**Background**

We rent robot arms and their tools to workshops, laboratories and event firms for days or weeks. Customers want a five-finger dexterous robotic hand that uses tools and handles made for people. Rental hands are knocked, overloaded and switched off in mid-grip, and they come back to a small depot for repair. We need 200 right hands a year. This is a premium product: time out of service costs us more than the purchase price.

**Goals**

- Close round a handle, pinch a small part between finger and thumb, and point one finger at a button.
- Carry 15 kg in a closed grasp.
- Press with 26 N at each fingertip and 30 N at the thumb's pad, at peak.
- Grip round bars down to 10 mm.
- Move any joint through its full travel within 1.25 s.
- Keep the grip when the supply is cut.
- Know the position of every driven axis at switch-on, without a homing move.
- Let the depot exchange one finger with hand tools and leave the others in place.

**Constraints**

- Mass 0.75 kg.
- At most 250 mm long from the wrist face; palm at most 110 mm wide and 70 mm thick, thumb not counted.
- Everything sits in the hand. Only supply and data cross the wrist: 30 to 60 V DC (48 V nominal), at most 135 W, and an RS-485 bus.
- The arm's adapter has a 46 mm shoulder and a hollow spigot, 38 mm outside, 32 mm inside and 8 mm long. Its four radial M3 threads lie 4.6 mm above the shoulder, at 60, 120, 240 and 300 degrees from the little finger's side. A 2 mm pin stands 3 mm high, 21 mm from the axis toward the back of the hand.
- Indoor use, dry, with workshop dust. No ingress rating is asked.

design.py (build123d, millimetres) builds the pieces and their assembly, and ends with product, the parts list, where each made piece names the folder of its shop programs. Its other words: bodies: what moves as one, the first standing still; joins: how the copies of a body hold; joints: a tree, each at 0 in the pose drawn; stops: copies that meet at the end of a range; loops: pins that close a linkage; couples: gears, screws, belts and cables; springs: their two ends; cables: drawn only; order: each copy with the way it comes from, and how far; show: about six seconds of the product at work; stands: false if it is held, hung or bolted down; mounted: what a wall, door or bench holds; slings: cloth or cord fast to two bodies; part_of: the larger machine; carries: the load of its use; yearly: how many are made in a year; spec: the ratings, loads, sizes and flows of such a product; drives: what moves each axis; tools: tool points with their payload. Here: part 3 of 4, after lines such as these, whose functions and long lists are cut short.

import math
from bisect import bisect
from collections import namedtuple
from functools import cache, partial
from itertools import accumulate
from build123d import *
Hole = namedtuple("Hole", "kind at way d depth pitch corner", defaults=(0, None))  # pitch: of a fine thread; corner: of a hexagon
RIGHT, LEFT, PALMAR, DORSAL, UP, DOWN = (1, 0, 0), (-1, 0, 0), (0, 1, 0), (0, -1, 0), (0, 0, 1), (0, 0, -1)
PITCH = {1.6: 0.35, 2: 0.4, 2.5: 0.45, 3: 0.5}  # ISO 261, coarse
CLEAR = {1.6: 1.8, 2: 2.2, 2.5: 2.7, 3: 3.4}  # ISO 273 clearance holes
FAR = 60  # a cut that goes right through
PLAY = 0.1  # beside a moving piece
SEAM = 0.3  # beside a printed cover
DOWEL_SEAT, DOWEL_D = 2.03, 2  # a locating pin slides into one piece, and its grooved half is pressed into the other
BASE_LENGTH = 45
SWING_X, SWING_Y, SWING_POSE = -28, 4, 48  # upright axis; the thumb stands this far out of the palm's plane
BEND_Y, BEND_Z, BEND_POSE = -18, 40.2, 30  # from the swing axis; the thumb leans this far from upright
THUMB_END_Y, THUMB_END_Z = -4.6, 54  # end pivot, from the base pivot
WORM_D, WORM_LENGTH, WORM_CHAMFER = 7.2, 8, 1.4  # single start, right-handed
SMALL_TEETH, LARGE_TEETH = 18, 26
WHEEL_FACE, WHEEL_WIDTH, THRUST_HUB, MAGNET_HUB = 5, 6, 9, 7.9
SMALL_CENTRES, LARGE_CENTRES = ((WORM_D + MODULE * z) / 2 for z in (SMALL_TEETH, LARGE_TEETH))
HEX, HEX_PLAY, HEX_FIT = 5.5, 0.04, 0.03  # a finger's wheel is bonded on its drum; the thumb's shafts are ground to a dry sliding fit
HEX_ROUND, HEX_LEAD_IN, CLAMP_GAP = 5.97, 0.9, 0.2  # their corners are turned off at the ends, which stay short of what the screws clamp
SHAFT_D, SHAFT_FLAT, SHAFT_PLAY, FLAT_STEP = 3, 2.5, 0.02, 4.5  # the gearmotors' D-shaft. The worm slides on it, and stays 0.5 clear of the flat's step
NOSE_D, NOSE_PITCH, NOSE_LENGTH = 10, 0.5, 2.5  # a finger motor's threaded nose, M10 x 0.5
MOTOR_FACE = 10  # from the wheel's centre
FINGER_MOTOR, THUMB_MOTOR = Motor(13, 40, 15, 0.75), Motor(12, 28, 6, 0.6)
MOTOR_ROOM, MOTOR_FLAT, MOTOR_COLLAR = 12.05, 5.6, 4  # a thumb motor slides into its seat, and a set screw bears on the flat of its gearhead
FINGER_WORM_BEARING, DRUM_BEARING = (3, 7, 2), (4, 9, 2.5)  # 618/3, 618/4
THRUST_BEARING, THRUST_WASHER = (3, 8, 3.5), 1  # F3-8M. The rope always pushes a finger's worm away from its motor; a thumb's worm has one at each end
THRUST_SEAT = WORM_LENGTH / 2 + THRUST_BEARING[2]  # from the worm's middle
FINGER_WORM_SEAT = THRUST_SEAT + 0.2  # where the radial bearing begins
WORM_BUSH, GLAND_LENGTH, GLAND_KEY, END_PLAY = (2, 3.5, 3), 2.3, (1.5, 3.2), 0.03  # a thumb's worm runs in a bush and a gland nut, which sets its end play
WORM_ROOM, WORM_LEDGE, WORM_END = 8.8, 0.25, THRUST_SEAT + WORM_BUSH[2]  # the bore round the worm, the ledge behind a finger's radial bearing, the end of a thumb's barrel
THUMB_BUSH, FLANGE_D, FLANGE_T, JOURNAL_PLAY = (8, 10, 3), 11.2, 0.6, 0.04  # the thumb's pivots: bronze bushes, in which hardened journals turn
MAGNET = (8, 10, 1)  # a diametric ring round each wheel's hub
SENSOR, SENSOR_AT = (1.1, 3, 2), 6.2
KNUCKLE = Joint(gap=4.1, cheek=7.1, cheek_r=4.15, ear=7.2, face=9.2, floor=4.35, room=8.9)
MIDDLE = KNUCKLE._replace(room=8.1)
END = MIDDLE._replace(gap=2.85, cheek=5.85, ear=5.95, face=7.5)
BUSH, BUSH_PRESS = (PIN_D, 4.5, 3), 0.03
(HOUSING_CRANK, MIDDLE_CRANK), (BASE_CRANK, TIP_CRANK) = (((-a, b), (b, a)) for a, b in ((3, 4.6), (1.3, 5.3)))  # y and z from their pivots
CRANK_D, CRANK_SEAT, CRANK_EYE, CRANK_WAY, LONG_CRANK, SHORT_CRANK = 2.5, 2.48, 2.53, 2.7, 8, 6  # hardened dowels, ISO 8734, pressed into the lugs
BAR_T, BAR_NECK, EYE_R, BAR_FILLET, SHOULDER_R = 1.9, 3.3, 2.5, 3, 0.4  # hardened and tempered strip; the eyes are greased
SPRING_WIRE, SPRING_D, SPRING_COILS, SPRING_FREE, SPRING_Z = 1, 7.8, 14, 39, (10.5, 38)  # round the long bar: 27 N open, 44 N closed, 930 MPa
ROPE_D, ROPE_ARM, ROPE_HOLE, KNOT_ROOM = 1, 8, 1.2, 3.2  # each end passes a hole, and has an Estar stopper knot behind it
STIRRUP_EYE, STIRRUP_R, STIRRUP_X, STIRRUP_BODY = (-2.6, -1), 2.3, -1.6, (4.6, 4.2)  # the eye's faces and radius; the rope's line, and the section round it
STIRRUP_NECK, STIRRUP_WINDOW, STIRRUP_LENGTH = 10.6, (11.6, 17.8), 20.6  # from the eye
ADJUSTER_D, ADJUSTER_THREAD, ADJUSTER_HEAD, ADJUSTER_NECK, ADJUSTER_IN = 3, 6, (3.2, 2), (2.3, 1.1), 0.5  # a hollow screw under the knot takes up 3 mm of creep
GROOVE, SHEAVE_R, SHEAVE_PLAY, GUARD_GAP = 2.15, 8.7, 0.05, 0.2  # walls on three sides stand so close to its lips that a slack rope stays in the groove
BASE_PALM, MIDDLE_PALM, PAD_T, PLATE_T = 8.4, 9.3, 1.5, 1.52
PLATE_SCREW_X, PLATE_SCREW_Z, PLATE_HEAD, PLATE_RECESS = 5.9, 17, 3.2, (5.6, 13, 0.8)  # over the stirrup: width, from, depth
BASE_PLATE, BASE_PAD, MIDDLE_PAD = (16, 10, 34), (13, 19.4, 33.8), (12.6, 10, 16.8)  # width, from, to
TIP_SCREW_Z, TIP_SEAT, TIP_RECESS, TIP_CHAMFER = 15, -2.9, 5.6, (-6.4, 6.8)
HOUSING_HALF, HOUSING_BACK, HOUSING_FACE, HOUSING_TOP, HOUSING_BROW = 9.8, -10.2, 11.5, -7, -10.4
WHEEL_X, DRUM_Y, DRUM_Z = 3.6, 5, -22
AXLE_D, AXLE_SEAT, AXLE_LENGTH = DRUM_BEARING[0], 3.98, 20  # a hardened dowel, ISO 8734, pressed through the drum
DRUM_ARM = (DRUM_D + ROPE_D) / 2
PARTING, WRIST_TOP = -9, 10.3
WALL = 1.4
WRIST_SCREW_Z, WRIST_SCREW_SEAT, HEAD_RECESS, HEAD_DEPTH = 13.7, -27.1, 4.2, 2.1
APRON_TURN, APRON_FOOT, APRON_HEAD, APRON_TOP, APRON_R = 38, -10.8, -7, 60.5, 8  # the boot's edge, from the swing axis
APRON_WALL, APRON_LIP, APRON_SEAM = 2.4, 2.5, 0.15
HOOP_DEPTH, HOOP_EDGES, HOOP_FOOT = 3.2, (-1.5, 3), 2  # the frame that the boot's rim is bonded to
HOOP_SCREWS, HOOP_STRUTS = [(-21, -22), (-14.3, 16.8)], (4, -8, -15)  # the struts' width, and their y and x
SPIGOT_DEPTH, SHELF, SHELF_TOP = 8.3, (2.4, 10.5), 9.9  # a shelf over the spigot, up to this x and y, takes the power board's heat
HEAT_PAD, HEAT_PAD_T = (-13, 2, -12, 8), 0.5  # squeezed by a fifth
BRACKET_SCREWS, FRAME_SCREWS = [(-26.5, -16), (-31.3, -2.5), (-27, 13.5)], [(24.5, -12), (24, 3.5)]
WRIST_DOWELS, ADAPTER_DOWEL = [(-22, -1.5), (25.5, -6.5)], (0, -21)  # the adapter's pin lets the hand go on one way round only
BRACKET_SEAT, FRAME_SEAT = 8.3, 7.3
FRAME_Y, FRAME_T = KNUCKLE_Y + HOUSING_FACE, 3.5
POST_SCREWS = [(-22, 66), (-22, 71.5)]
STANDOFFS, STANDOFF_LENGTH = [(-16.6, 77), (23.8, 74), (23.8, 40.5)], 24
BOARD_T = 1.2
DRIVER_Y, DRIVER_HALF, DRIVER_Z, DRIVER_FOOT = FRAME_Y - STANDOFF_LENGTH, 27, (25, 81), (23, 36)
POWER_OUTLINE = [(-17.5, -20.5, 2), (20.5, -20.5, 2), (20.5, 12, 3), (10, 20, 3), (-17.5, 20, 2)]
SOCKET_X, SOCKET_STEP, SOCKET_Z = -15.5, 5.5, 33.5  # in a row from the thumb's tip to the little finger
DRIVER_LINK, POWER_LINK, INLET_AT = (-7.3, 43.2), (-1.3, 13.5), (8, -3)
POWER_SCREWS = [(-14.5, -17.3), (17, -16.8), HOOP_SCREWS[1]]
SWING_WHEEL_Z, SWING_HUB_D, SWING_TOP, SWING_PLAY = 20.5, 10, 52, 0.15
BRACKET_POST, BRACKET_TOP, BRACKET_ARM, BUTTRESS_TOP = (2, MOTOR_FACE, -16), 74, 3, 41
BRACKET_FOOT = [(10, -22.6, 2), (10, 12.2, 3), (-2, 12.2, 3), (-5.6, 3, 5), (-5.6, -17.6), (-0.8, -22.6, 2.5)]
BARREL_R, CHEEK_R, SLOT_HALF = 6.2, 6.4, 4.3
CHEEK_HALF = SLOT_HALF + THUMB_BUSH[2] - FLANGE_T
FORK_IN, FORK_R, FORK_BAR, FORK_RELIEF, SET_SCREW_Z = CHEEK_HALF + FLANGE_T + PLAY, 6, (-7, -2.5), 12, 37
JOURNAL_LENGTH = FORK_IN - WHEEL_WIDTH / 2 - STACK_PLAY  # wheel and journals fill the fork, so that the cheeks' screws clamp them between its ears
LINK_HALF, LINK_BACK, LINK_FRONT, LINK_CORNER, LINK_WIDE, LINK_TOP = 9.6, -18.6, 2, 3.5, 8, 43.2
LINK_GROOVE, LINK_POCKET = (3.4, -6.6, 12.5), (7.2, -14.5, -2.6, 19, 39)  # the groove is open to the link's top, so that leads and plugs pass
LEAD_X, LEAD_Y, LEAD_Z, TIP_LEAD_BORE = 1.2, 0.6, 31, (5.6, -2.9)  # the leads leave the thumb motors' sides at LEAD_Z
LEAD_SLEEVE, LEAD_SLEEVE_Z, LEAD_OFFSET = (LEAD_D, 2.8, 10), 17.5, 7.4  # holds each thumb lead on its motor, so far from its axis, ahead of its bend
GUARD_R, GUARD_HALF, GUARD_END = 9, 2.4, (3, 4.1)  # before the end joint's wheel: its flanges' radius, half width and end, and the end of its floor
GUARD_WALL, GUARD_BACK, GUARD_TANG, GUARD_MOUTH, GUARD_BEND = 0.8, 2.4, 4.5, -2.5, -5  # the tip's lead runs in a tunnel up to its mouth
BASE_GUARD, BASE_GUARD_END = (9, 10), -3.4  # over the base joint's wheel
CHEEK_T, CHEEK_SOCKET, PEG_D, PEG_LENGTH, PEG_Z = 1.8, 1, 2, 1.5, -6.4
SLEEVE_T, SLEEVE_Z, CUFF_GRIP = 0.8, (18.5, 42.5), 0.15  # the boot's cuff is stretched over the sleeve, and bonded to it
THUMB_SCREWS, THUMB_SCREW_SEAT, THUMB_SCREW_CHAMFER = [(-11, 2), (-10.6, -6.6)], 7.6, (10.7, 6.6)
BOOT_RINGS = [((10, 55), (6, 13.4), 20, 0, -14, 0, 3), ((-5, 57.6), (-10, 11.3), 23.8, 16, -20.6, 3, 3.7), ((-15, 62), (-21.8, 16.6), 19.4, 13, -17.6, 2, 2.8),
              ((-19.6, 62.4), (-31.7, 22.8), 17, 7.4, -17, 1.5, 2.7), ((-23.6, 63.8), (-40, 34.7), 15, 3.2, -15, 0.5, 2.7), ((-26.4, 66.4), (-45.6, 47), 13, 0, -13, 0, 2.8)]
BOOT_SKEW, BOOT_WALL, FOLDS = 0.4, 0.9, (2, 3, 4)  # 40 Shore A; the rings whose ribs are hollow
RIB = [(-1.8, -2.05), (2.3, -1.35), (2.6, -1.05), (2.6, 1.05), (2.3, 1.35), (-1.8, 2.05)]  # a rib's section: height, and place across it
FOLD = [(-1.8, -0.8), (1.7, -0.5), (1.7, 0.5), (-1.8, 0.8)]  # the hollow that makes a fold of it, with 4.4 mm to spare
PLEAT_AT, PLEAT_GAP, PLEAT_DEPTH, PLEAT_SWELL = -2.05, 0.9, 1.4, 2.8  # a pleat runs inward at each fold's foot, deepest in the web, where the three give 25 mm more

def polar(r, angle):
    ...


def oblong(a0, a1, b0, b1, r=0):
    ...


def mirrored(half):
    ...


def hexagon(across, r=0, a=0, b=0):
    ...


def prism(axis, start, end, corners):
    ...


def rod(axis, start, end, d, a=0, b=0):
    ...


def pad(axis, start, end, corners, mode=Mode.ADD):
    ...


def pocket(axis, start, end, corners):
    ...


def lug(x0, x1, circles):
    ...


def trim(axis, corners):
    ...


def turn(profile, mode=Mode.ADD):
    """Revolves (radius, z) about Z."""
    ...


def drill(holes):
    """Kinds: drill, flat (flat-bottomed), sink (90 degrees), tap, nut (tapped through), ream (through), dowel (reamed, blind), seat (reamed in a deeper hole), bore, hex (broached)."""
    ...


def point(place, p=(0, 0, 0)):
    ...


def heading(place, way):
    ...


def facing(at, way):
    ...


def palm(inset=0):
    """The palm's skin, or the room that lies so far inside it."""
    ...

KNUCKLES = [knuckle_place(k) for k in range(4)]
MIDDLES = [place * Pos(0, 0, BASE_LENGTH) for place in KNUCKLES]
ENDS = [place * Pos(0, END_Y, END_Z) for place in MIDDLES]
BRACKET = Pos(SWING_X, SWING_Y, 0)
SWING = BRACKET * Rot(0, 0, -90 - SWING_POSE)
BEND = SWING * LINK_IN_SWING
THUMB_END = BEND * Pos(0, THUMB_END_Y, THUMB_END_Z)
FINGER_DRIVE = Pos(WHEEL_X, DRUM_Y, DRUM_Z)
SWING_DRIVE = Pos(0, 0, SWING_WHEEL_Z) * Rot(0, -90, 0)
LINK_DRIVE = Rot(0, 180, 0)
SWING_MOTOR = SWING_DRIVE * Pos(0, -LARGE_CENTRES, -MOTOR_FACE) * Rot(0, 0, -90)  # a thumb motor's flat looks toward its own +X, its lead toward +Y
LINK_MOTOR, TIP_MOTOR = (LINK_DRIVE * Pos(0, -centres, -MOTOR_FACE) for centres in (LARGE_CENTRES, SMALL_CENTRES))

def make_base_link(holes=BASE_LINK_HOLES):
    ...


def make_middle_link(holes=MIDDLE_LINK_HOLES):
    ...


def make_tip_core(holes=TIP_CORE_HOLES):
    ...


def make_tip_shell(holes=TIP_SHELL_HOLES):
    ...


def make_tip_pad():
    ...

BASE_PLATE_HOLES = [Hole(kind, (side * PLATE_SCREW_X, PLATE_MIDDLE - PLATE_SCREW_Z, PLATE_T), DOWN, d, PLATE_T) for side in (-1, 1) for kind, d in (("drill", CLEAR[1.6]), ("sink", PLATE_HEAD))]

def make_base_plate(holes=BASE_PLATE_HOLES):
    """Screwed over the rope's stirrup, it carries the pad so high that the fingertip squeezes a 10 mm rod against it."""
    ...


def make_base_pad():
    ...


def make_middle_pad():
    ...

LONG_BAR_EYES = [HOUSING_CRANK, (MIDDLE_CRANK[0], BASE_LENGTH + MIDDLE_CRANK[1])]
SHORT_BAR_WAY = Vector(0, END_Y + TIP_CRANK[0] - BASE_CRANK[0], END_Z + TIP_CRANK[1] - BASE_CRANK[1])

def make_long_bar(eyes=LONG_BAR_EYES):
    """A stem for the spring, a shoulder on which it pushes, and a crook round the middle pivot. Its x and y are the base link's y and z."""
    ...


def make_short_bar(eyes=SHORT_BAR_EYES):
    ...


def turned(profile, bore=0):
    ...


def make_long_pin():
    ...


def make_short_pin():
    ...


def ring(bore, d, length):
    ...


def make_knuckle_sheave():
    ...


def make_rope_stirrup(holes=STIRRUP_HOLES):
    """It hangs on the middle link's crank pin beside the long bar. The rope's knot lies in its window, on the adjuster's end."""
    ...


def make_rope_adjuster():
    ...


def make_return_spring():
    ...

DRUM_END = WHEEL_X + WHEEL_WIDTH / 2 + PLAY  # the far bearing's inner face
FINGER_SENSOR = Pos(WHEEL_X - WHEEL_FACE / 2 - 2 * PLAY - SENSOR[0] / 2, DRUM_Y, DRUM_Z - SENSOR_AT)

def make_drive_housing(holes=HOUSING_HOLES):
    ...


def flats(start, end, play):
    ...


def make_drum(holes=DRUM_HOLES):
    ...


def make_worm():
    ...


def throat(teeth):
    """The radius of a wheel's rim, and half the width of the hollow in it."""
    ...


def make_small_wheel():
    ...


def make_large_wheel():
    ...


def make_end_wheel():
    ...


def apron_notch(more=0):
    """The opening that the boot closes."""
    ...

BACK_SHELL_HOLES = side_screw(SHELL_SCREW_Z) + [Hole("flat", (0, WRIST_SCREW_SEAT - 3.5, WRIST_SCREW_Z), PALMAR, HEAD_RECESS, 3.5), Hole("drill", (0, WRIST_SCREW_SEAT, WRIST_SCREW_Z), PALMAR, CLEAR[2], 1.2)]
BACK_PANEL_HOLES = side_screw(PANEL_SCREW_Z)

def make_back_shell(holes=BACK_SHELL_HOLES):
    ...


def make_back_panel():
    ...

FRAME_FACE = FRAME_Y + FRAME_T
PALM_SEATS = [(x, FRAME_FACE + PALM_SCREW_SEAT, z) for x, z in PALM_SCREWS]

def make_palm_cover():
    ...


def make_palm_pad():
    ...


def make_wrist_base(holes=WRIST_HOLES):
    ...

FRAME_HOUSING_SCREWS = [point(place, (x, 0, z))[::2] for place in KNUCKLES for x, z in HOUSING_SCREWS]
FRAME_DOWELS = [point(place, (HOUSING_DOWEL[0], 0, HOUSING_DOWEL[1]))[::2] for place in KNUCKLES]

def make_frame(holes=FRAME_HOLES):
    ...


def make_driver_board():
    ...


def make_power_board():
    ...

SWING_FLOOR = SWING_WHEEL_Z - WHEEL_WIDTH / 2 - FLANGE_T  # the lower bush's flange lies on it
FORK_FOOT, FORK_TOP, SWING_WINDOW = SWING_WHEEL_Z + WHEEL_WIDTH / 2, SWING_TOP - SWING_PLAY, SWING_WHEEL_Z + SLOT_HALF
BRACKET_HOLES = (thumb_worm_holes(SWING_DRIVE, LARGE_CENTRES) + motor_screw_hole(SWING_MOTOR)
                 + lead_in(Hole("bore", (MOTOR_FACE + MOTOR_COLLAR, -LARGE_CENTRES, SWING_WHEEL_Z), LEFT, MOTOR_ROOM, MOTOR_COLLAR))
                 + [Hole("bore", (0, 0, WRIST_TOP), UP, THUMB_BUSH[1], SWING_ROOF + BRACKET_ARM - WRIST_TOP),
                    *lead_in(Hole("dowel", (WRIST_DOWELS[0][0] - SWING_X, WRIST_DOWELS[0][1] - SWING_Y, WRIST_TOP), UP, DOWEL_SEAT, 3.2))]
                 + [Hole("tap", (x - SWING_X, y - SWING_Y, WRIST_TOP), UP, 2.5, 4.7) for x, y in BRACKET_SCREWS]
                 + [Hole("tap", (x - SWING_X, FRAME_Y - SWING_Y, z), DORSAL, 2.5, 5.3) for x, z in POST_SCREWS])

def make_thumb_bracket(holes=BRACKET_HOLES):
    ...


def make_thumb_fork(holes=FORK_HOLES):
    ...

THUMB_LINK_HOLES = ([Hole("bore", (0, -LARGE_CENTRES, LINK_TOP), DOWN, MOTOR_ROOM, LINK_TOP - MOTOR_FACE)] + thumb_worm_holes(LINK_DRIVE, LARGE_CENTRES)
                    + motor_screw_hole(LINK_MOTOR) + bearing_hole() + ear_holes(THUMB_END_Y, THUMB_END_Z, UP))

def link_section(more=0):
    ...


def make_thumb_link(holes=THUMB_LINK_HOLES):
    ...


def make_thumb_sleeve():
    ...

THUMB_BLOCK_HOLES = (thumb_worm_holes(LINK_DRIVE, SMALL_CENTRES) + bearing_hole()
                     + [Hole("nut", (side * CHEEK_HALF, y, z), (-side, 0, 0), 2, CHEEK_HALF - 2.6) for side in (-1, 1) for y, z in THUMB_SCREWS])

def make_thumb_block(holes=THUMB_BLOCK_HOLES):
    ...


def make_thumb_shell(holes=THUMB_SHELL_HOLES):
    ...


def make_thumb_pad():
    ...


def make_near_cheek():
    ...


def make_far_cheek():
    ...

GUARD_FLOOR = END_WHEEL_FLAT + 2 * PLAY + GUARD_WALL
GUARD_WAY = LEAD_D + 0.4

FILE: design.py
def make_end_guard():
    """Bonded in the link's groove, it stands before the wheel's flat. The tip's lead slides through its tunnel, and from there on lies 1.7 mm deep between its flanges."""
    top, front, half = LINK_TOP - THUMB_END_Z, LINK_FRONT - THUMB_END_Y, LINK_GROOVE[0]
    foot, low, (flange_end, floor_end) = top - GUARD_TANG, LEAD_Y - THUMB_END_Y - GUARD_WAY / 2, GUARD_END
    with BuildPart() as guard:
        lug(-GUARD_HALF, GUARD_HALF, [(GUARD_BACK, top, 0), (front + SLEEVE_T + PLAY, top, 0), (0, 0, GUARD_R)])
        pad("X", PLAY / 2 - half, half - PLAY / 2, oblong(GUARD_BACK, front - PLAY, foot, top))  # the tang
        pad("X", -half - GUARD_WALL, half + GUARD_WALL, oblong(GUARD_BACK, front - PLAY, top, top + GUARD_WALL))  # its shoulder
        trim("X", [(GUARD_BACK, foot), (FAR, foot), (FAR, flange_end), (GUARD_FLOOR + 1.5, flange_end), (GUARD_FLOOR, floor_end), (GUARD_BACK, floor_end)])
        pocket("X", -FAR, FAR, oblong(0, GUARD_FLOOR - GUARD_WALL, -throat(SMALL_TEETH)[0], FAR))  # for the wheel
        pocket("X", -GUARD_WAY / 2, GUARD_WAY / 2, [(low, foot - 1), (low + GUARD_WAY + PLAY, foot - 1), (low + GUARD_WAY + PLAY, top), (GUARD_FLOOR + GUARD_WAY, GUARD_BEND), (GUARD_FLOOR + GUARD_WAY, GUARD_MOUTH, 0.6),
                                                    (FAR, GUARD_MOUTH), (FAR, FAR), (GUARD_FLOOR, FAR), (GUARD_FLOOR, GUARD_BEND), (low, top)])
    return guard.part


def make_base_guard():
    """Bonded to the fork's bar, it keeps both leads off the base joint's wheel."""
    (inside, outside), face = BASE_GUARD, FORK_BAR[0] - BEND_Y
    with BuildPart() as guard:
        lug(-WHEEL_FACE / 2, WHEEL_FACE / 2, [(face, -1, 0), (face, FORK_R, 0), (0, 0, outside)])
        trim("X", oblong(BASE_GUARD_END, FAR, -1, FAR))
        add(rod("X", -FAR, FAR, 2 * inside), mode=Mode.SUBTRACT)
    return guard.part


def thumb_bush_profile():
    r, length = (THUMB_BUSH[1] + BUSH_PRESS) / 2, THUMB_BUSH[2]
    return [(FLANGE_D / 2, 0), (FLANGE_D / 2, FLANGE_T), (r, FLANGE_T), (r, length - 0.3), (r - 0.3, length)]


def make_thumb_bush():
    return turned(thumb_bush_profile(), THUMB_BUSH[0])


def journal_profile():
    r = (THUMB_BUSH[0] - JOURNAL_PLAY) / 2
    return [(r, 0), (r, JOURNAL_LENGTH - 0.3), (r - 0.3, JOURNAL_LENGTH)]


def make_journal():
    with BuildPart() as journal:
        add(turned(journal_profile()))
        pocket("Z", -FAR, FAR, hexagon(HEX))
    return journal.part


GLAND_BORE = SHAFT_D + SHAFT_PLAY
GLAND_HOLES = [Hole("drill", (side * GLAND_KEY[1], 0, 0), UP, GLAND_KEY[0], GLAND_LENGTH) for side in (-1, 1)]  # for a pin key


def make_gland_nut():
    with BuildPart() as nut:
        add(ring(GLAND_BORE, NOSE_D, GLAND_LENGTH))
        drill(GLAND_HOLES)
    return nut.part


SWING_STACK = (SWING_FLOOR + FLANGE_T - JOURNAL_LENGTH, FORK_TOP + JOURNAL_LENGTH)  # journal, wheel, fork and journal, clamped between two washers
JOINT_SHAFT_HALF, SWING_SHAFT_Z = LINK_HALF + CHEEK_SOCKET - CLAMP_GAP, (SWING_STACK[0] + CLAMP_GAP, SWING_STACK[1] - CLAMP_GAP)
JOINT_SHAFT_HOLES = [Hole("tap", (0, 0, side * JOINT_SHAFT_HALF), (0, 0, -side), 2.5, 6) for side in (-1, 1)]
SWING_SHAFT_HOLES = [Hole("tap", (0, 0, z), way, 3, 6.5) for z, way in zip(SWING_SHAFT_Z, (UP, DOWN))]
SWING_SHAFT_BORE = 2.5  # the tapping drill goes right through


def shaft_profile(start, end):
    r = HEX_ROUND / 2
    tip = [(r - 0.4, 0), (r, 0.4), (r, HEX_LEAD_IN), (r + 0.3, HEX_LEAD_IN + 0.3)]
    return [*((r, start + z) for r, z in tip), *((r, end - z) for r, z in reversed(tip))]


def make_joint_shaft():
    with BuildPart() as shaft:
        add(turned(shaft_profile(-JOINT_SHAFT_HALF, JOINT_SHAFT_HALF)))
        flats(-FAR, FAR, HEX_FIT)
        drill(JOINT_SHAFT_HOLES)
    return shaft.part


def make_swing_shaft():
    with BuildPart() as shaft:
        add(turned(shaft_profile(*SWING_SHAFT_Z), SWING_SHAFT_BORE))
        flats(-FAR, FAR, HEX_FIT)
        drill(SWING_SHAFT_HOLES)
    return shaft.part


def boot_ring(s, grow, lift=0, swell=0):
    """The boot's section so far along its rings, grown by a rib or shrunk by the wall; swell shrinks it more toward the web."""
    rows = [(*inner, *outer, *sides) for inner, outer, *sides in BOOT_RINGS]
    k = min(int(s), len(rows) - 2)
    t, (a, b) = s - k, rows[k:k + 2]
    before, after = rows[k - 1] if k else [2 * u - v for u, v in zip(a, b)], rows[k + 2] if k + 2 < len(rows) else [2 * v - u for u, v in zip(a, b)]
    y0, z0, y1, z1, near, near_back, far, far_back, fullness = (u + t * ((v - p) / 2 + t * (p - 2.5 * u + 2 * v - q / 2 + t * (1.5 * (u - v) + (q - p) / 2))) for p, u, v, q in zip(before, a, b, after))
    up = Vector(0, y0 - y1, z0 - z1) / 2
    centre, back = Vector(0, (y0 + y1) / 2, (z0 + z1) / 2), Vector(0, up.Z, -up.Y).normalized()
    points = []
    for t in ((j + 12) * math.pi / 12 for j in range(24)):
        scale_ = (abs(math.cos(t)) ** fullness + abs(math.sin(t)) ** fullness) ** (-1 / fullness)
        c, w = math.cos(t) * scale_, math.sin(t) * scale_
        more = grow - swell * c
        points.append(centre + up.normalized() * (up.length + more) * c + Vector((near + more if w > 0 else more - far) * w, 0, 0) + back * ((near_back if w > 0 else far_back) * w * w * (1 - BOOT_SKEW * c) - lift))
    return Wire([Edge.make_spline(points, periodic=True, parameters=list(range(25)))])


def elbow(inset=0):
    """The boot's plain bend, or its room inside."""
    last = len(BOOT_RINGS) - 1
    return SWING * Solid.make_loft([boot_ring(0, -inset, -inset), *(boot_ring(k / 4, -inset) for k in range(1, 4 * last)), boot_ring(last, -inset, -inset)])


def boot_rib(k, section=RIB):
    """The last one is the cuff, which closes round the sleeve."""
    rings = [boot_ring(k, *row) for row in section]
    if k == len(BOOT_RINGS) - 1:
        return SWING * Solid.make_loft(rings, ruled=True)
    return SWING * Solid(Shell([Face.make_surface_from_curves(a.edge(), b.edge()) for a, b in zip(rings, rings[1:] + rings[:1])])).fix()


def pleat(k, wall=0):
    """The gap in a pleat, or the pleat with its walls."""
    near, far, floor, mouth = PLEAT_AT - PLEAT_GAP / 2 - wall, PLEAT_AT + PLEAT_GAP / 2 + wall, -PLEAT_DEPTH - wall, RIB[1][0] - wall
    return boot_rib(k, [(floor, near, PLEAT_SWELL), (mouth, near), (mouth, far), (floor, far, PLEAT_SWELL)])

def boot_outside():
    """With its apron flush in the palm, and a lip under the covers' edges."""
    above = prism("Z", WRIST_TOP, 2 * FAR, oblong(-2 * FAR, FAR, -FAR, FAR))
    apron = (palm() & apron_notch(-APRON_SEAM)) + (palm(WALL + APRON_SEAM) & apron_notch(APRON_LIP))
    return (apron & above) + (elbow() + [boot_rib(k) for k in (*FOLDS, len(BOOT_RINGS) - 1)] - [pleat(k) for k in FOLDS])


def boot_room(less=0):
    wall, fold = BOOT_WALL + less, [(height - less, place - math.copysign(less, place)) for height, place in FOLD]
    return palm(APRON_WALL) + (elbow(wall) - [pleat(k, wall) for k in FOLDS] + [boot_rib(k, fold) for k in FOLDS])


def cuff_room(to=FAR):
    return BEND * prism("Z", SLEEVE_Z[0] - 2, to, link_section(SLEEVE_T - CUFF_GRIP))


def make_boot():
    outside, room = boot_outside(), boot_room()
    with BuildPart() as boot:
        add(outside)
        add(room, mode=Mode.SUBTRACT)
        add(cuff_room(), mode=Mode.SUBTRACT)
    return boot.part


HOOP_SEATS = [(*HOOP_SCREWS[0], WRIST_TOP + HOOP_FOOT), (*HOOP_SCREWS[1], WRIST_TOP + BOARD_T + HOOP_FOOT)]


def make_boot_hoop():
    """An arch behind the boot's rim. Its feet are screwed down, and its struts bear on the bracket's post and on the frame."""
    (width, strut_y, strut_x), post = HOOP_STRUTS, SWING_X + BRACKET_POST[0]
    low, high = (APRON_TOP + edge for edge in HOOP_EDGES)
    (x0, y0, _), (x1, y1, _) = HOOP_SEATS
    with BuildPart() as hoop:
        add(apron_notch(HOOP_EDGES[1]))
        add(apron_notch(HOOP_EDGES[0]), mode=Mode.SUBTRACT)
        add(palm(APRON_WALL + HOOP_DEPTH), mode=Mode.SUBTRACT)
        pad("X", -FAR, post, oblong(strut_y - width / 2, strut_y + width / 2, low, high))
        pad("Y", FRAME_FACE, FAR, oblong(strut_x - width / 2, strut_x + width / 2, low, high))
        pad("Z", WRIST_TOP, HOOP_SEATS[0][2], oblong(x0 - 11, x0 + 2.8, y0 - 2.8, y0 + 2.8, 2))
        pad("Z", WRIST_TOP + BOARD_T, HOOP_SEATS[1][2], [(x1 - 2.8, y1 - 2.8, 2), (x1 + 2.8, y1 - 2.8, 2), (x1 + 2.8, y1 - 0.8), (2, y1 - 0.8), (2, y1 + 4), (x1 - 2.8, y1 + 4, 2)])
        add(palm(APRON_WALL), mode=Mode.INTERSECT)
        pocket("Z", 0, WRIST_TOP, oblong(-FAR, FAR, -FAR, FAR))
        pocket("Z", 0, WRIST_TOP + BOARD_T, oblong(POWER_OUTLINE[0][0] - SEAM, FAR, 0, POWER_OUTLINE[-1][1] + SEAM))  # it steps onto the power board
        pocket("Z", 0, SWING_WHEEL_Z, oblong(-FAR, 0, SWING_Y + BRACKET_FOOT[0][1] - SEAM, 0))  # and past the bracket's foot
        drill([Hole("flat", at, DOWN, CLEAR[2] + 0.2, HOOP_FOOT) for at in HOOP_SEATS])
    return hoop.part


# ---- Bought parts
SOCKET_HEAD = {1.6: (3, 1.5), 2: (3.8, 1.5), 2.5: (4.5, 2), 3: (5.5, 2.5)}  # ISO 4762: head and key
BUTTON_HEAD, WASHER, PLATE_SCREW_LENGTH = {2.5: (4.7, 1.5), 3: (5.7, 2)}, (3.2, 7, 0.5), 5  # ISO 7380; ISO 7089
BOARD_PITCH, SOCKET_DEPTH, SOCKET_HEIGHT, SOCKET_FLOOR, PLUG_HEIGHT = 1.25, 3.2, 4.2, 1.5, 5.6  # Molex PicoBlade
MOTOR_WAYS, LINK_WAYS, PLUG_GRIP = 9, 14, 0.03
INLET, INLET_WELL = (9.7, 7.4, 9.9), (7.2, 6.6, 7)  # Molex Micro-Fit 3.0, 2 x 2


def screw(head, d, length, key, depth):
    """The head's profile (radius, z) down to the shank, and its hexagon socket."""
    with BuildPart() as bolt:
        turn([(0, head[0][1]), *head, (d / 2, 0.12 * d - length), (0.38 * d, -length), (0, -length)])
        pocket("Z", head[0][1], head[0][1] - depth, hexagon(key))
    return bolt.part


def socket_screw(d, length):
    head, key = SOCKET_HEAD[d]
    return screw([(head / 2 - 0.1 * d, d), (head / 2, 0.9 * d), (head / 2, 0), (d / 2, 0)], d, length, key, 0.55 * d)


def sunk_screw(length):
    return screw([(2.24, 0), (1, -1.24)], 2, length, 1.3, 0.85)


def plate_screw():
    return screw([(PLATE_HEAD / 2, 0), (0.8, 0.8 - PLATE_HEAD / 2)], 1.6, PLATE_SCREW_LENGTH, 0.9, 0.7)


def button_screw(d):
    head, key = BUTTON_HEAD[d]
    return screw([(0.38 * d, 0.55 * d), (head / 2 - 0.08 * d, 0.22 * d), (head / 2, 0.08 * d), (head / 2, 0), (d / 2, 0)], d, 6, key, 0.36 * d)


def set_screw(d, length):
    return screw([(d / 2, 0)], d, length, d / 2, 1.5)


def crank_pin(length, d=CRANK_D):
    r = d / 2
    return turned([(r - 0.1, 0), (r, 0.4), (r, length - 0.4), (r - 0.1, length)])


def dowel():
    r = DOWEL_D / 2
    return turned([(r - 0.2, 0), (r, 0.2), (r + 0.025, 2.4), (r, 2.6), (r, 5.8), (r - 0.2, 6)])


def bush(sizes=BUSH):
    bore, d, length = sizes
    r = (d + BUSH_PRESS) / 2
    return turned([(d / 2 - 0.18, 0), (r, 0.5), (r, length - 0.5), (d / 2 - 0.18, length)], bore)


def race(sizes):
    return sizes[0] + 0.3 * (sizes[1] - sizes[0])


def inner_ring(sizes):
    return ring(sizes[0], race(sizes), sizes[2])


def outer_ring(sizes):
    """With its shields, which lie a little below the faces."""
    (_, d, width), bore = sizes, race(sizes) + 0.06
    return turned([(d / 2 - 0.6, 0.2), (d / 2 - 0.6, 0), (d / 2, 0), (d / 2, width), (d / 2 - 0.6, width), (d / 2 - 0.6, width - 0.2)], bore)


def thrust_ring(turning=False):
    """The shaft washer; or the housing washer with the balls' cage. The shaft washer's face lies on z = 0."""
    bore, d, height = THRUST_BEARING
    if turning:
        return ring(bore, d - 0.2, THRUST_WASHER)
    return turned([(d / 2 - 0.3, THRUST_WASHER + 0.03), (d / 2 - 0.3, height - THRUST_WASHER), (d / 2, height - THRUST_WASHER), (d / 2, height)], bore + 0.2)


def motor_case(motor, *nose):
    r = motor.d / 2
    return turned([(r - 0.4, -motor.length), (r, 0.4 - motor.length), (r, -0.2), (r - 0.2, 0), *nose]) - rod("Z", -5, FAR, SHAFT_D + 0.06)


def finger_motor():
    """Its lead leaves the rear face, where two flats take the key that screws it in."""
    r, case = FINGER_MOTOR.d / 2, motor_case(FINGER_MOTOR, (NOSE_D / 2, 0), (NOSE_D / 2, NOSE_LENGTH - 0.3), (NOSE_D / 2 - 0.3, NOSE_LENGTH))
    return case - [prism("Z", -FAR, 2 - FINGER_MOTOR.length, oblong(side * (r - 1), side * FAR, -FAR, FAR)) for side in (-1, 1)]


def thumb_motor():
    """Its lead leaves the side, a quarter turn from the flat."""
    return motor_case(THUMB_MOTOR) - prism("Z", -MOTOR_COLLAR, FAR, oblong(MOTOR_FLAT, FAR, -FAR, FAR))


def motor_shaft(end, pilot=0):
    """The flat runs from its step to the end, which is measured from the worm's middle. A thumb's shaft goes on as a round pilot."""
    r, tip = (SHAFT_D - SHAFT_PLAY) / 2, MOTOR_FACE + end
    shaft = turned([(r, -4.9), (r, tip - 0.3), (r - 0.3, tip)]) - prism("Z", MOTOR_FACE - FLAT_STEP, FAR, oblong(-5, 5, SHAFT_FLAT - SHAFT_D + r, 5))
    return shaft + rod("Z", tip, MOTOR_FACE + WORM_END, pilot - 2 * SHAFT_PLAY) if pilot else shaft


def angle_sensor():
    return Box(*SENSOR)


def heat_pad():
    return prism("Z", 0, HEAT_PAD_T, oblong(*HEAT_PAD))


def standoff():
    return prism("Z", 0, STANDOFF_LENGTH, hexagon(4)) + rod("Z", -3, 0, 2) - rod("Z", STANDOFF_LENGTH - 4, FAR, 2)


def header_half(ways):
    return (ways - 1) * BOARD_PITCH / 2 + 1.5


def header(ways):
    half, wide = header_half(ways), SOCKET_DEPTH / 2
    return prism("Z", 0, SOCKET_HEIGHT, oblong(-half, half, -wide, wide)) - prism("Z", SOCKET_FLOOR, FAR, plug_outline(ways))


def plug_outline(ways, grip=0):
    """Keyed: its two ribs lie on one side."""
    half, wide = header_half(ways) - 0.5, SOCKET_DEPTH / 2 - 0.4 + grip / 2
    return mirrored([(half - 0.6, -wide), (half - 0.6, 0), (half, 0), (half, wide)])


def plug(ways):
    return prism("Z", SOCKET_FLOOR, PLUG_HEIGHT, plug_outline(ways, PLUG_GRIP))


def inlet():
    (w, d, h), (well_w, well_d, deep) = INLET, INLET_WELL
    body = prism("Z", 0, h, oblong(-w / 2, w / 2, -d / 2, d / 2)) + prism("X", -0.7, 0.7, [(d / 2, h), (d / 2, h - 3.4), (d / 2 + 1.4, h - 3.4)])
    return body - [prism("Z", h - deep, FAR, oblong(x * 0.3, x * well_w / 2, y * 0.3, y * (well_d - 0.8) / 2)) for x in (-1, 1) for y in (-1, 1)]


# ---- Where the pieces stand
ALONG_X = Plane((0, 0, 0), x_dir=UP, z_dir=RIGHT).location
FINGER_DRIVES = [place * FINGER_DRIVE for place in KNUCKLES]
THUMB_DRIVES = [BRACKET * SWING_DRIVE, BEND * LINK_DRIVE, THUMB_END * LINK_DRIVE]
SWING_TURN = (-90 - SWING_POSE + 30) % 60 - 30  # the swing wheel stands on the fork's hexagon
WORMS = ([drive * Pos(0, -SMALL_CENTRES, 0) for drive in FINGER_DRIVES]
         + [drive * Pos(0, -centres, 0) * Rot(0, 0, angle) for drive, centres, angle in zip(THUMB_DRIVES, (LARGE_CENTRES, LARGE_CENTRES, SMALL_CENTRES), (SWING_TURN * LARGE_TEETH, 0, 0))])
SHAFTS = [place * Pos(0, 0, -MOTOR_FACE) for place in WORMS]
MOTORS = SHAFTS[:4] + [BRACKET * SWING_MOTOR, BEND * LINK_MOTOR, THUMB_END * TIP_MOTOR]
OVER = Rot(0, 180, 0)
THRUSTS = [place * Pos(0, 0, WORM_LENGTH / 2) for place in WORMS + [place * OVER for place in WORMS[4:]]]
DRUMS = [drive * Pos(-WHEEL_WIDTH / 2, 0, 0) * ALONG_X for drive in FINGER_DRIVES]
DRUM_BEARINGS = [place * Pos(x, DRUM_Y, DRUM_Z) * ALONG_X for place in KNUCKLES for x in (-HOUSING_HALF, DRUM_END)]
PIVOTS = [(place, joint) for places in zip(KNUCKLES, MIDDLES, ENDS) for place, joint in zip(places, (KNUCKLE, MIDDLE, END))]
WHEELS = [*(drive * ALONG_X * OVER for drive in FINGER_DRIVES), THUMB_DRIVES[0] * Rot(SWING_TURN, 0, 0) * ALONG_X, *(drive * ALONG_X for drive in THUMB_DRIVES[1:])]
THUMB_BUSHES = ([BRACKET * facing((0, 0, SWING_FLOOR + FLANGE_T), DOWN), BRACKET * Pos(0, 0, SWING_TOP)]
                + [place * facing((side * (CHEEK_HALF + FLANGE_T), 0, 0), (-side, 0, 0)) for place in (BEND, THUMB_END) for side in (1, -1)])
JOURNALS = [place * turn_ * Pos(0, 0, z) for place, far in zip(WHEELS[4:], (FORK_TOP - SWING_WHEEL_Z, WHEEL_WIDTH / 2, WHEEL_WIDTH / 2)) for turn_, z in ((OVER, WHEEL_WIDTH / 2), (Location(), far))]
SENSORS = [*(place * FINGER_SENSOR for place in KNUCKLES), BRACKET * SWING_DRIVE * Pos(SLOT_HALF - SENSOR[0] / 2, -SENSOR_AT, 0) * Rot(90, 0, 0),
           *(place * Pos(SENSOR[0] / 2 - SLOT_HALF, 0, SENSOR_AT) for place in (BEND, THUMB_END))]
LEAD_SLEEVES = [place * Pos(0, LEAD_OFFSET - centres, LEAD_SLEEVE_Z) for place, centres in ((BEND, LARGE_CENTRES), (THUMB_END, SMALL_CENTRES))]
CHEEKS = [SWING * Pos(0, BEND_Y, BEND_Z) * Rot(90, 0, 0), THUMB_END]
DRIVER_BOARD = Pos(0, DRIVER_Y, 0) * Rot(90, 0, 0)
MOTOR_SOCKETS = [Pos(SOCKET_X + k * SOCKET_STEP, DRIVER_Y, SOCKET_Z) * Plane((0, 0, 0), x_dir=UP, z_dir=PALMAR).location for k in (3, 4, 5, 6, 2, 1, 0)]
LINK_SOCKETS = [Pos(DRIVER_LINK[0], DRIVER_Y, DRIVER_LINK[1]) * Rot(-90, 0, 0), Pos(*POWER_LINK, WRIST_TOP + BOARD_T)]


def bar_place(place, at=(0, 0), way=PALMAR):
    return place * Plane((-BAR_T / 2, *at), x_dir=way, z_dir=RIGHT).location


def crank_place(place, crank, x=0):
    return place * Pos(x, *crank) * ALONG_X


def rope_run(y, z):
    """To a point of the base link: the angle at which the rope leaves the sheave, and its length from the sheave's gripping side."""
    angle = math.atan2(z, y) - math.acos(ROPE_ARM / math.hypot(y, z))
    return math.degrees(angle), ROPE_ARM * angle + math.sqrt(y * y + z * z - ROPE_ARM ** 2)


ROPE_LEAVES, ROPE_OPEN = rope_run(*LONG_BAR_EYES[1])
STIRRUPS = [place * Pos(0, *MIDDLE_CRANK) * Rot(ROPE_LEAVES, 0, 0) for place in MIDDLES]
ADJUSTERS = [place * Pos(STIRRUP_X, 0, ADJUSTER_IN - STIRRUP_WINDOW[1]) for place in STIRRUPS]
SWING_ENDS = [BRACKET * facing((0, 0, z), way) for z, way in zip(SWING_STACK, (DOWN, UP))]


def link_pad_place(place, sizes, face):
    return place * Pos(0, face, (sizes[1] + sizes[2]) / 2) * Rot(-90, 0, 0)


def seated(holes, kind):
    """Screws stand at the mouths of these holes."""
    return [facing(hole.at, tuple(-v for v in hole.way)) for hole in holes if hole.kind == kind]


if __name__ == "__main__":
    base_link, middle_link, tip_core, tip_shell, tip_pad = make_base_link(), make_middle_link(), make_tip_core(), make_tip_shell(), make_tip_pad()
    base_pad, middle_pad, long_pin, short_pin = make_base_pad(), make_middle_pad(), make_long_pin(), make_short_pin()
    knuckle_sheave, return_spring, base_plate = make_knuckle_sheave(), make_return_spring(), make_base_plate()
    rope_stirrup, rope_adjuster = make_rope_stirrup(), make_rope_adjuster()
    long_bar, short_bar, thumb_bush, journal, gland_nut = make_long_bar(), make_short_bar(), make_thumb_bush(), make_journal(), make_gland_nut()
    housing, drum, worm, small_wheel, large_wheel = make_drive_housing(), make_drum(), make_worm(), make_small_wheel(), make_large_wheel()
    joint_shaft, near_cheek, far_cheek = make_joint_shaft(), make_near_cheek(), make_far_cheek()
    assembly = Compound(children=[
        Location() * make_wrist_base(),  # Wrist base-1
        Location() * make_frame(),  # Frame-1
        Location() * make_back_shell(),  # Back shell-1
        Location() * make_back_panel(),  # Back panel-1
        Location() * make_palm_cover(),  # Palm cover-1
        Location() * make_palm_pad(),  # Palm pad-1
        Location() * make_boot(),  # Boot-1
        Location() * make_boot_hoop(),  # Boot hoop-1
        DRIVER_BOARD * make_driver_board(),  # Driver board-1
        Pos(0, 0, WRIST_TOP) * make_power_board(),  # Power board-1
        *[place * housing for place in KNUCKLES],  # Drive housing
        *[place * drum for place in DRUMS],  # Drum
        *[place * worm for place in WORMS],  # Worm
        *[place * small_wheel for place in WHEELS[:4]],  # Small wheel
        *[place * large_wheel for place in WHEELS[4:6]],  # Large wheel
        WHEELS[6] * make_end_wheel(),  # End wheel-1
        *[place * base_link for place in KNUCKLES],  # Base link
        *[place * middle_link for place in MIDDLES],  # Middle link
        *[place * tip_core for place in ENDS],  # Tip core
        *[place * tip_shell for place in ENDS],  # Tip shell
        *[place * tip_pad for place in ENDS],  # Tip pad
        *[link_pad_place(place, BASE_PLATE, BASE_PALM) * base_plate for place in KNUCKLES],  # Base plate
        *[link_pad_place(place, BASE_PAD, BASE_PALM + PLATE_T) * base_pad for place in KNUCKLES],  # Base pad
        *[link_pad_place(place, MIDDLE_PAD, MIDDLE_PALM) * middle_pad for place in MIDDLES],  # Middle pad
        *[place * Pos(-joint.face, 0, 0) * ALONG_X * long_pin for place, joint in PIVOTS if joint is not END],  # Long pin
        *[place * Pos(-END.face, 0, 0) * ALONG_X * short_pin for place in ENDS],  # Short pin
        *[place * Pos(SHEAVE_PLAY - KNUCKLE.gap, 0, 0) * ALONG_X * knuckle_sheave for place in KNUCKLES],  # Knuckle sheave
        *[place * rope_stirrup for place in STIRRUPS],  # Rope stirrup
        *[place * rope_adjuster for place in ADJUSTERS],  # Rope adjuster
        *[bar_place(place) * long_bar for place in KNUCKLES],  # Long bar
        *[bar_place(place, BASE_CRANK, SHORT_BAR_WAY) * short_bar for place in MIDDLES],  # Short bar
        *[place * Pos(0, HOUSING_CRANK[0], SPRING_Z[0]) * return_spring for place in KNUCKLES],  # Return spring
        BRACKET * make_thumb_bracket(),  # Thumb bracket-1
        SWING * make_swing_shaft(),  # Swing shaft-1
        SWING * make_thumb_fork(),  # Thumb fork-1
        BEND * make_thumb_link(),  # Thumb link-1
        BEND * make_thumb_sleeve(),  # Thumb sleeve-1
        THUMB_END * make_thumb_block(),  # Thumb block-1
        THUMB_END * make_thumb_shell(),  # Thumb shell-1
        THUMB_END * make_thumb_pad(),  # Thumb pad-1
        SWING * Pos(0, BEND_Y, BEND_Z) * make_base_guard(),  # Base guard-1
        THUMB_END * make_end_guard(),  # End guard-1
        *[place * thumb_bush for place in THUMB_BUSHES],  # Thumb bush
        *[place * journal for place in JOURNALS],  # Journal
        *[place * Pos(0, 0, -THRUST_SEAT - END_PLAY - GLAND_LENGTH) * gland_nut for place in WORMS[4:]],  # Gland nut
        *[place * ALONG_X * joint_shaft for place in CHEEKS],  # Joint shaft
        *[place * Pos(LINK_HALF, 0, 0) * near_cheek for place in CHEEKS],  # Near cheek
        *[place * Pos(-LINK_HALF, 0, 0) * far_cheek for place in CHEEKS],  # Far cheek
        *[place * finger_motor() for place in MOTORS[:4]],  # Finger motor
        *[place * motor_shaft(FINGER_WORM_SEAT + FINGER_WORM_BEARING[2]) for place in SHAFTS[:4]],  # Finger motor shaft
        *[place * thumb_motor() for place in MOTORS[4:]],  # Thumb motor
        *[place * motor_shaft(THRUST_SEAT - 0.3, WORM_BUSH[0]) for place in SHAFTS[4:]],  # Thumb motor shaft
        *[place * Pos(0, 0, FINGER_WORM_SEAT) * outer_ring(FINGER_WORM_BEARING) for place in WORMS[:4]],  # Finger worm bearing
        *[place * Pos(0, 0, FINGER_WORM_SEAT) * inner_ring(FINGER_WORM_BEARING) for place in WORMS[:4]],  # Finger worm bearing inner ring
        *[place * Pos(0, 0, THRUST_SEAT) * bush(WORM_BUSH) for place in WORMS[4:]],  # Worm bush
        *[place * thrust_ring() for place in THRUSTS],  # Thrust bearing
        *[place * thrust_ring(True) for place in THRUSTS],  # Thrust bearing shaft washer
        *[place * outer_ring(DRUM_BEARING) for place in DRUM_BEARINGS],  # Drum bearing
        *[place * inner_ring(DRUM_BEARING) for place in DRUM_BEARINGS],  # Drum bearing inner ring
        *[crank_place(place, (DRUM_Y, DRUM_Z), -AXLE_LENGTH / 2) * crank_pin(AXLE_LENGTH, AXLE_D) for place in KNUCKLES],  # Drum axle
        *[place * Pos(x, 0, 0) * ALONG_X * bush() for place, joint in PIVOTS for x in (-joint.cheek, joint.gap)],  # Bush
        *[place * Pos(SHEAVE_PLAY - KNUCKLE.gap, 0, 0) * ALONG_X * bush() for place in KNUCKLES],  # Sheave bush
        *[crank_place(place, MIDDLE_CRANK, -LONG_CRANK / 2) * crank_pin(LONG_CRANK) for place in MIDDLES],  # Long crank pin
        *[place * crank_pin(SHORT_CRANK) for knuckle, middle, end in zip(KNUCKLES, MIDDLES, ENDS) for place in
          (crank_place(knuckle, HOUSING_CRANK, -BAR_T / 2), crank_place(middle, BASE_CRANK, -SHORT_CRANK / 2), crank_place(end, TIP_CRANK, -SHORT_CRANK / 2))],  # Short crank pin
        *[place * Pos(0, 0, WHEEL_FACE / 2) * ring(*MAGNET) for place in WHEELS],  # Ring magnet
        *[place * ring(*LEAD_SLEEVE) for place in LEAD_SLEEVES],  # Lead sleeve
        *[place * angle_sensor() for place in SENSORS],  # Angle sensor
        *[facing((x, FRAME_Y, z), DORSAL) * standoff() for x, z in STANDOFFS],  # Standoff
        *[place * header(MOTOR_WAYS) for place in MOTOR_SOCKETS],  # Motor socket
        *[place * plug(MOTOR_WAYS) for place in MOTOR_SOCKETS],  # Motor plug
        *[place * header(LINK_WAYS) for place in LINK_SOCKETS],  # Link socket
        *[place * plug(LINK_WAYS) for place in LINK_SOCKETS],  # Link plug
        Pos(*INLET_AT, WRIST_TOP) * Rot(180, 0, 0) * inlet(),  # Wrist socket-1
        Pos(0, 0, SHELF_TOP) * heat_pad(),  # Heat pad-1
        *[place * dowel() for place in [facing((x, FRAME_Y - 3.2, z), PALMAR) for x, z in FRAME_DOWELS] + [Pos(*at, WRIST_TOP - 3) for at in WRIST_DOWELS]],  # Locating pin
        *[place * facing((0, TIP_SEAT, TIP_SCREW_Z), DORSAL) * socket_screw(1.6, 3) for place in ENDS],  # Tip screw
        *[facing((x, FRAME_FACE - HEAD_DEPTH, z), PALMAR) * socket_screw(2, 6) for x, z in FRAME_HOUSING_SCREWS],  # Housing screw
        *[facing((x, FRAME_FACE, z), PALMAR) * socket_screw(2.5, 8) for x, z in POST_SCREWS],  # Post screw
        *[facing((*at, BRACKET_SEAT), DOWN) * socket_screw(2.5, 6) for at in BRACKET_SCREWS],  # Bracket screw
        *[facing((*at, FRAME_SEAT), DOWN) * socket_screw(3, 8) for at in FRAME_SCREWS],  # Frame screw
        *[place * socket_screw(2, 4) for place in [facing((x, DRIVER_Y - BOARD_T, z), DORSAL) for x, z in STANDOFFS] + [Pos(*at, WRIST_TOP + BOARD_T) for at in POWER_SCREWS[:2]]],  # Board screw
        Pos(*HOOP_SEATS[0]) * socket_screw(2, 5),  # Hoop screw-1
        Pos(*HOOP_SEATS[1]) * socket_screw(2, 6),  # Long hoop screw-1
        *[facing(at, PALMAR) * socket_screw(2, 5) for at in PALM_SEATS],  # Palm screw
        facing((0, WRIST_SCREW_SEAT, WRIST_SCREW_Z), DORSAL) * socket_screw(2, 5),  # Wrist screw-1
        *[place * sunk_screw(4) for place in seated(BACK_SHELL_HOLES + BACK_PANEL_HOLES, "sink")],  # Side screw
        *[THUMB_END * facing((side * THUMB_SCREW_SEAT, y, z), (side, 0, 0)) * socket_screw(2, 3) for side in (-1, 1) for y, z in THUMB_SCREWS],  # Thumb screw
        *[place * facing((side * (LINK_HALF + CHEEK_T), 0, 0), (side, 0, 0)) * button_screw(2.5) for place in CHEEKS for side in (1, -1)],  # Cheek screw
        *[place * ring(*WASHER) for place in SWING_ENDS],  # Swing washer
        *[place * Pos(0, 0, WASHER[2]) * button_screw(3) for place in SWING_ENDS],  # Swing screw
        SWING * facing((0, -(HEX - HEX_FIT) / 2 - 4, SET_SCREW_Z), DORSAL) * set_screw(2.5, 4),  # Set screw-1
        *[place * facing((MOTOR_FLAT + 4, 0, -MOTOR_COLLAR / 2), RIGHT) * set_screw(2.5, 4) for place in MOTORS[4:]],  # Motor screw
        *[link_pad_place(place, BASE_PLATE, BASE_PALM) * seat * plate_screw() for place in KNUCKLES for seat in seated(BASE_PLATE_HOLES, "sink")],  # Plate screw
    ])


# ---- Product
SATIN, DARK, GREY, STEEL, BLACK = "aluminium", "black anodised aluminium", "#7c7d80 paint", "stainless steel", "black rubber"
ALLOY, STRONG, CASED, KNIFE = "aluminium 6061-T6", "aluminium 7075-T6", "case-hardening steel 16MnCr5", "stainless steel 420"
SPRUNG = ("spring steel", "blackened steel")
MADE = {"Wrist base": (ALLOY, GREY), "Frame": (STRONG, SATIN), "Back shell": (ALLOY, SATIN), "Back panel": ("resin", GREY), "Palm cover": ("resin", GREY),
        "Palm pad": ("rubber NBR", BLACK), "Boot": ("rubber CR", BLACK), "Driver board": ("FR4", "green"), "Power board": ("FR4", "green"),
        "Drive housing": (STRONG, SATIN), "Drum": (STRONG, DARK), "Worm": (CASED, "steel"),
        "Small wheel": (CASED, "blackened steel"), "Large wheel": (CASED, "blackened steel"),
        "Base link": (STRONG, SATIN), "Middle link": (STRONG, SATIN), "Tip core": (STRONG, DARK), "Tip shell": (ALLOY, SATIN),
        "Tip pad": ("rubber NBR", BLACK), "Base plate": (ALLOY, SATIN), "Base pad": ("rubber NBR", BLACK), "Middle pad": ("rubber NBR", BLACK),
        "Long pin": (KNIFE, STEEL), "Short pin": (KNIFE, STEEL), "Long bar": SPRUNG, "Short bar": SPRUNG,
        "Knuckle sheave": (STRONG, DARK), "Rope stirrup": ("phosphor bronze", "bronze"), "Return spring": SPRUNG,
        "Thumb bracket": (STRONG, SATIN), "Swing shaft": ("stainless steel 303", STEEL), "Thumb fork": (STRONG, SATIN), "Thumb link": (STRONG, GREY),
        "Thumb sleeve": ("rubber NBR", BLACK), "Thumb block": (STRONG, DARK), "Thumb shell": (ALLOY, GREY), "Thumb pad": ("rubber NBR", BLACK),
        "Thumb bush": ("phosphor bronze", "bronze"), "Journal": (KNIFE, STEEL), "Gland nut": ("phosphor bronze", "bronze"),
        "Base guard": ("resin", "black plastic"), "End guard": ("resin", "black plastic"),
        "Joint shaft": ("stainless steel 303", STEEL), "Near cheek": ("stainless steel 303", STEEL), "Far cheek": ("stainless steel 303", STEEL), "Boot hoop": ("resin", "dark grey plastic"),
        "End wheel": (CASED, "blackened steel"), "Rope adjuster": ("stainless steel 303", STEEL)}
STANDARD = {"Tip screw": "ISO4762 M1.6x3", "Housing screw": "ISO4762 M2x6", "Motor screw": "ISO4026 M2.5x4",
            "Post screw": "ISO4762 M2.5x8", "Bracket screw": "ISO4762 M2.5x6", "Frame screw": "ISO4762 M3x8", "Board screw": "ISO4762 M2x4", "Palm screw": "ISO4762 M2x5",
            "Wrist screw": "ISO4762 M2x5", "Side screw": "ISO10642 M2x4", "Thumb screw": "ISO4762 M2x3", "Cheek screw": "ISO7380 M2.5x6", "Set screw": "ISO4026 M2.5x4",
            "Hoop screw": "ISO4762 M2x5", "Long hoop screw": "ISO4762 M2x6", "Swing screw": "ISO7380 M3x6", "Swing washer": "ISO7089 M3"}  # all screws, the rope adjusters, the gland nuts and the finger motors' noses take threadlocker
BRIGHT_SCREWS = ("Tip screw", "Cheek screw", "Bracket screw")


def thread(male, d, pitch, start, end):
    return {"male": male, "d": d, "pitch": pitch, "from": [0, 0, start], "to": [0, 0, end]}


def gland_thread(holes):
    return next({"male": False, "d": h.d, "pitch": h.pitch, "from": h.at, "to": tuple(a + w * h.depth for a, w in zip(h.at, h.way))} for h in holes if h.pitch)


def bought(name, material, finish, grams, *threads):
    return {"bought": name, "material": material, "finish": finish, "grams": grams, **({"threads": list(threads)} if threads else {})}

def unit(name, moving, sold_as, grams, *threads):
    """A bought unit's fixed and moving part."""
    return {name: bought(sold_as, "steel", "steel", grams[0], *threads), f"{name} {moving}": bought(sold_as, "steel", "steel", grams[1])}


LENGTH, GRAMS, TIP_FORCE, THUMB_FORCE, PAYLOAD = 221, 750, 26, 30, 15
MOTOR_RPM, WORM_EFFICIENCY = 25000, 0.45  # greased: a friction of 0.1 at the flanks
FINGER_GEARS, THUMB_GEARS = (46, 0.176, 0.265), (64, 0.11, 0.27)  # each motor's planetary ratio, and its rated and peak N m at the worm
THREADS = {"Gland nut": thread(True, NOSE_D, NOSE_PITCH, 0, GLAND_LENGTH), "Thumb bracket": gland_thread(BRACKET_HOLES),
           "Thumb link": gland_thread(THUMB_LINK_HOLES), "Thumb block": gland_thread(THUMB_BLOCK_HOLES),
           "Rope adjuster": thread(True, ADJUSTER_D, PITCH[ADJUSTER_D], 0, ADJUSTER_NECK[1] - ADJUSTER_THREAD),
           "Rope stirrup": {"male": False, "d": ADJUSTER_D, "pitch": PITCH[ADJUSTER_D], "from": [STIRRUP_X, 0, -STIRRUP_LENGTH], "to": [STIRRUP_X, 0, -STIRRUP_WINDOW[1]]}}
WRAPPED = ("mild steel strip with sintered bronze and PTFE lining", "tin-plated steel")
BOUGHT = {**unit("Finger motor", "shaft", "brushless gear motor 13 x 40, 24 V 15 W, 25000 rpm, planetary 46:1, open-collector Hall sensors, 0.265 N m peak", (27, 1.2), thread(True, NOSE_D, NOSE_PITCH, 0, NOSE_LENGTH)),
          **unit("Thumb motor", "shaft", "brushless gear motor 12 x 28, 24 V 6 W, 25000 rpm, planetary 64:1, open-collector Hall sensors, 0.27 N m peak", (17, 1.2)),
          **unit("Finger worm bearing", "inner ring", "ball bearing 618/3, 3 x 7 x 2", (0.22, 0.1)),
          **unit("Thrust bearing", "shaft washer", "thrust ball bearing F3-8M, 3 x 8 x 3.5", (0.55, 0.3)),
          **unit("Drum bearing", "inner ring", "ball bearing 618/4, 4 x 9 x 2.5", (0.45, 0.2)),
          "Bush": bought("wrapped composite bush 3 x 4.5 x 3", *WRAPPED, 0.2),
          "Sheave bush": bought("wrapped composite bush 3 x 4.5 x 3", *WRAPPED, 0.2),
          "Worm bush": bought("wrapped composite bush 2 x 3.5 x 3", *WRAPPED, 0.15),
          "Long crank pin": bought("hardened dowel pin ISO 8734, 2.5 x 8", "steel", "steel", 0.3),
          "Short crank pin": bought("hardened dowel pin ISO 8734, 2.5 x 6", "steel", "steel", 0.23),
          "Drum axle": bought("hardened dowel pin ISO 8734, 4 x 20", "steel", "steel", 1.96),
          "Plate screw": bought("countersunk socket screw DIN 7991 M1.6 x 5", "steel", "steel", 0.08, thread(True, 1.6, PITCH[1.6], -0.8, -PLATE_SCREW_LENGTH)),
          "Heat pad": bought("self-adhesive silicone thermal pad 15 x 20 x 0.5, 3 W/mK", "silicone", "grey plastic", 0.45),
          "Locating pin": bought("half-length grooved pin ISO 8741, 2 x 6", "steel", "steel", 0.15),
          "Ring magnet": bought("ring magnet 10 x 8 x 1, magnetised across, neodymium", "neodymium", "nickel", 0.21),
          "Angle sensor": bought("magnetic angle sensor, 5 V, analogue output 0.3 to 3 V, potted on its lead", "epoxy", "black plastic", 0.05),
          "Lead sleeve": bought("neoprene sleeve 2.2 x 2.8 x 10", "rubber CR", BLACK, 0.03),
          "Standoff": bought("male-female hexagon standoff M2 x 24 + 3, 4 across flats, aluminium", "aluminium", SATIN, 0.9,
                             thread(True, 2, PITCH[2], 0, -3), thread(False, 2, PITCH[2], STANDOFF_LENGTH, STANDOFF_LENGTH - 4)),
          "Motor socket": bought("Molex PicoBlade header 53047-0910, 9-way, 1 A", "PA66", "#e8e2cf plastic", 0.2),
          "Motor plug": bought("Molex PicoBlade plug 51021-0900, 9-way, 1 A", "PA66", "white plastic", 0.15),
          "Link socket": bought("Molex PicoBlade header 53047-1410, 14-way, 1 A", "PA66", "#e8e2cf plastic", 0.3),
          "Link plug": bought("Molex PicoBlade plug 51021-1400, 14-way, 1 A", "PA66", "white plastic", 0.23),
          "Wrist socket": bought("Molex Micro-Fit 3.0 header 43045-0412, 4-way, 5 A", "LCP", "black plastic", 0.9)}


def some(name, *numbers):
    return [f"{name}-{n}" for n in numbers]


def each(n, *names):
    return [f"{name}-{n}" for name in names]


def put(copies, way=None, travel=30, **more):
    return {"put": [copies] if isinstance(copies, str) else copies, **({"from": list(way), "travel": travel} if way else {}), **more}


def group(name, *steps):
    return {"group": name, "steps": list(steps)}


bodies, joins, joints, loops, stops, couples, drives, springs, tools, cables, order = {"palm": []}, [], [], [], [], [], [], [], [], [], []


def hinge(name, on, moves, place, axis, limits=None):
    joints.append({"name": name, "type": "hinge", "on": on, "moves": moves, "at": point(place), "axis": heading(place, axis), **({"range": list(limits)} if limits else {})})


def ratings(gears, ratio):
    stage, rated, peak = gears
    return {"rated": round(rated * ratio * WORM_EFFICIENCY, 1), "peak": round(peak * ratio * WORM_EFFICIENCY, 1), "speed": round(6 * MOTOR_RPM / stage / ratio)}


def thrust(n):
    return each(n, "Thrust bearing", "Thrust bearing shaft washer")


def worm_drive(n, name, on, joint, ratio, wheel, carrier, turning):
    """Worm n turns in the body that carries it. Its wheel carries a magnet, which a sensor in the carrier reads."""
    bodies[name] = [f"Worm-{n}", *turning]
    hinge(name, on, name, WORMS[n - 1], UP)
    couples.append({"follows": name, "drive": joint, "ratio": ratio, "between": [f"Worm-{n}", wheel]})
    joins.extend([[f"Ring magnet-{n}", wheel, "glue"], [f"Angle sensor-{n}", carrier, "glue"]])
    order.append(group(f"wheel {n}", put(wheel), put(f"Ring magnet-{n}", heading(WHEELS[n - 1], UP), 10)))


def on(body, place, at, way):
    return [body, point(place, at), tuple(round(v, 4) for v in Vector(heading(place, way)).normalized())]


def cable(d, finish, *through):
    cables.append({"d": d, "finish": finish, "through": list(through)})


def wrap(bodies_, place, radius, lanes, angles):
    """Points of a rope or lead round a pivot; angle 0 lies on the gripping side, 90 toward the fingertip."""
    return [on(body, place, (lanes[0] + (lanes[1] - lanes[0]) * k / (len(angles) - 1), *polar(radius, a)), (0, *polar(1, a + math.copysign(90, angles[1] - angles[0]))))
            for k, (body, a) in enumerate(zip(bodies_, angles))]


ROPE_MEETS, ROPE_LANES = -24, (-2, -3.1)  # the angle at which it meets the sheave; the x at which it meets and leaves it
ROPE_RATIO = (ROPE_ARM + (ROPE_OPEN - rope_run(MIDDLE_CRANK[1], BASE_LENGTH - MIDDLE_CRANK[0])[1]) / (math.pi / 2)) / DRUM_ARM  # the mean over the stroke, in which the drum makes 0.6 of a turn
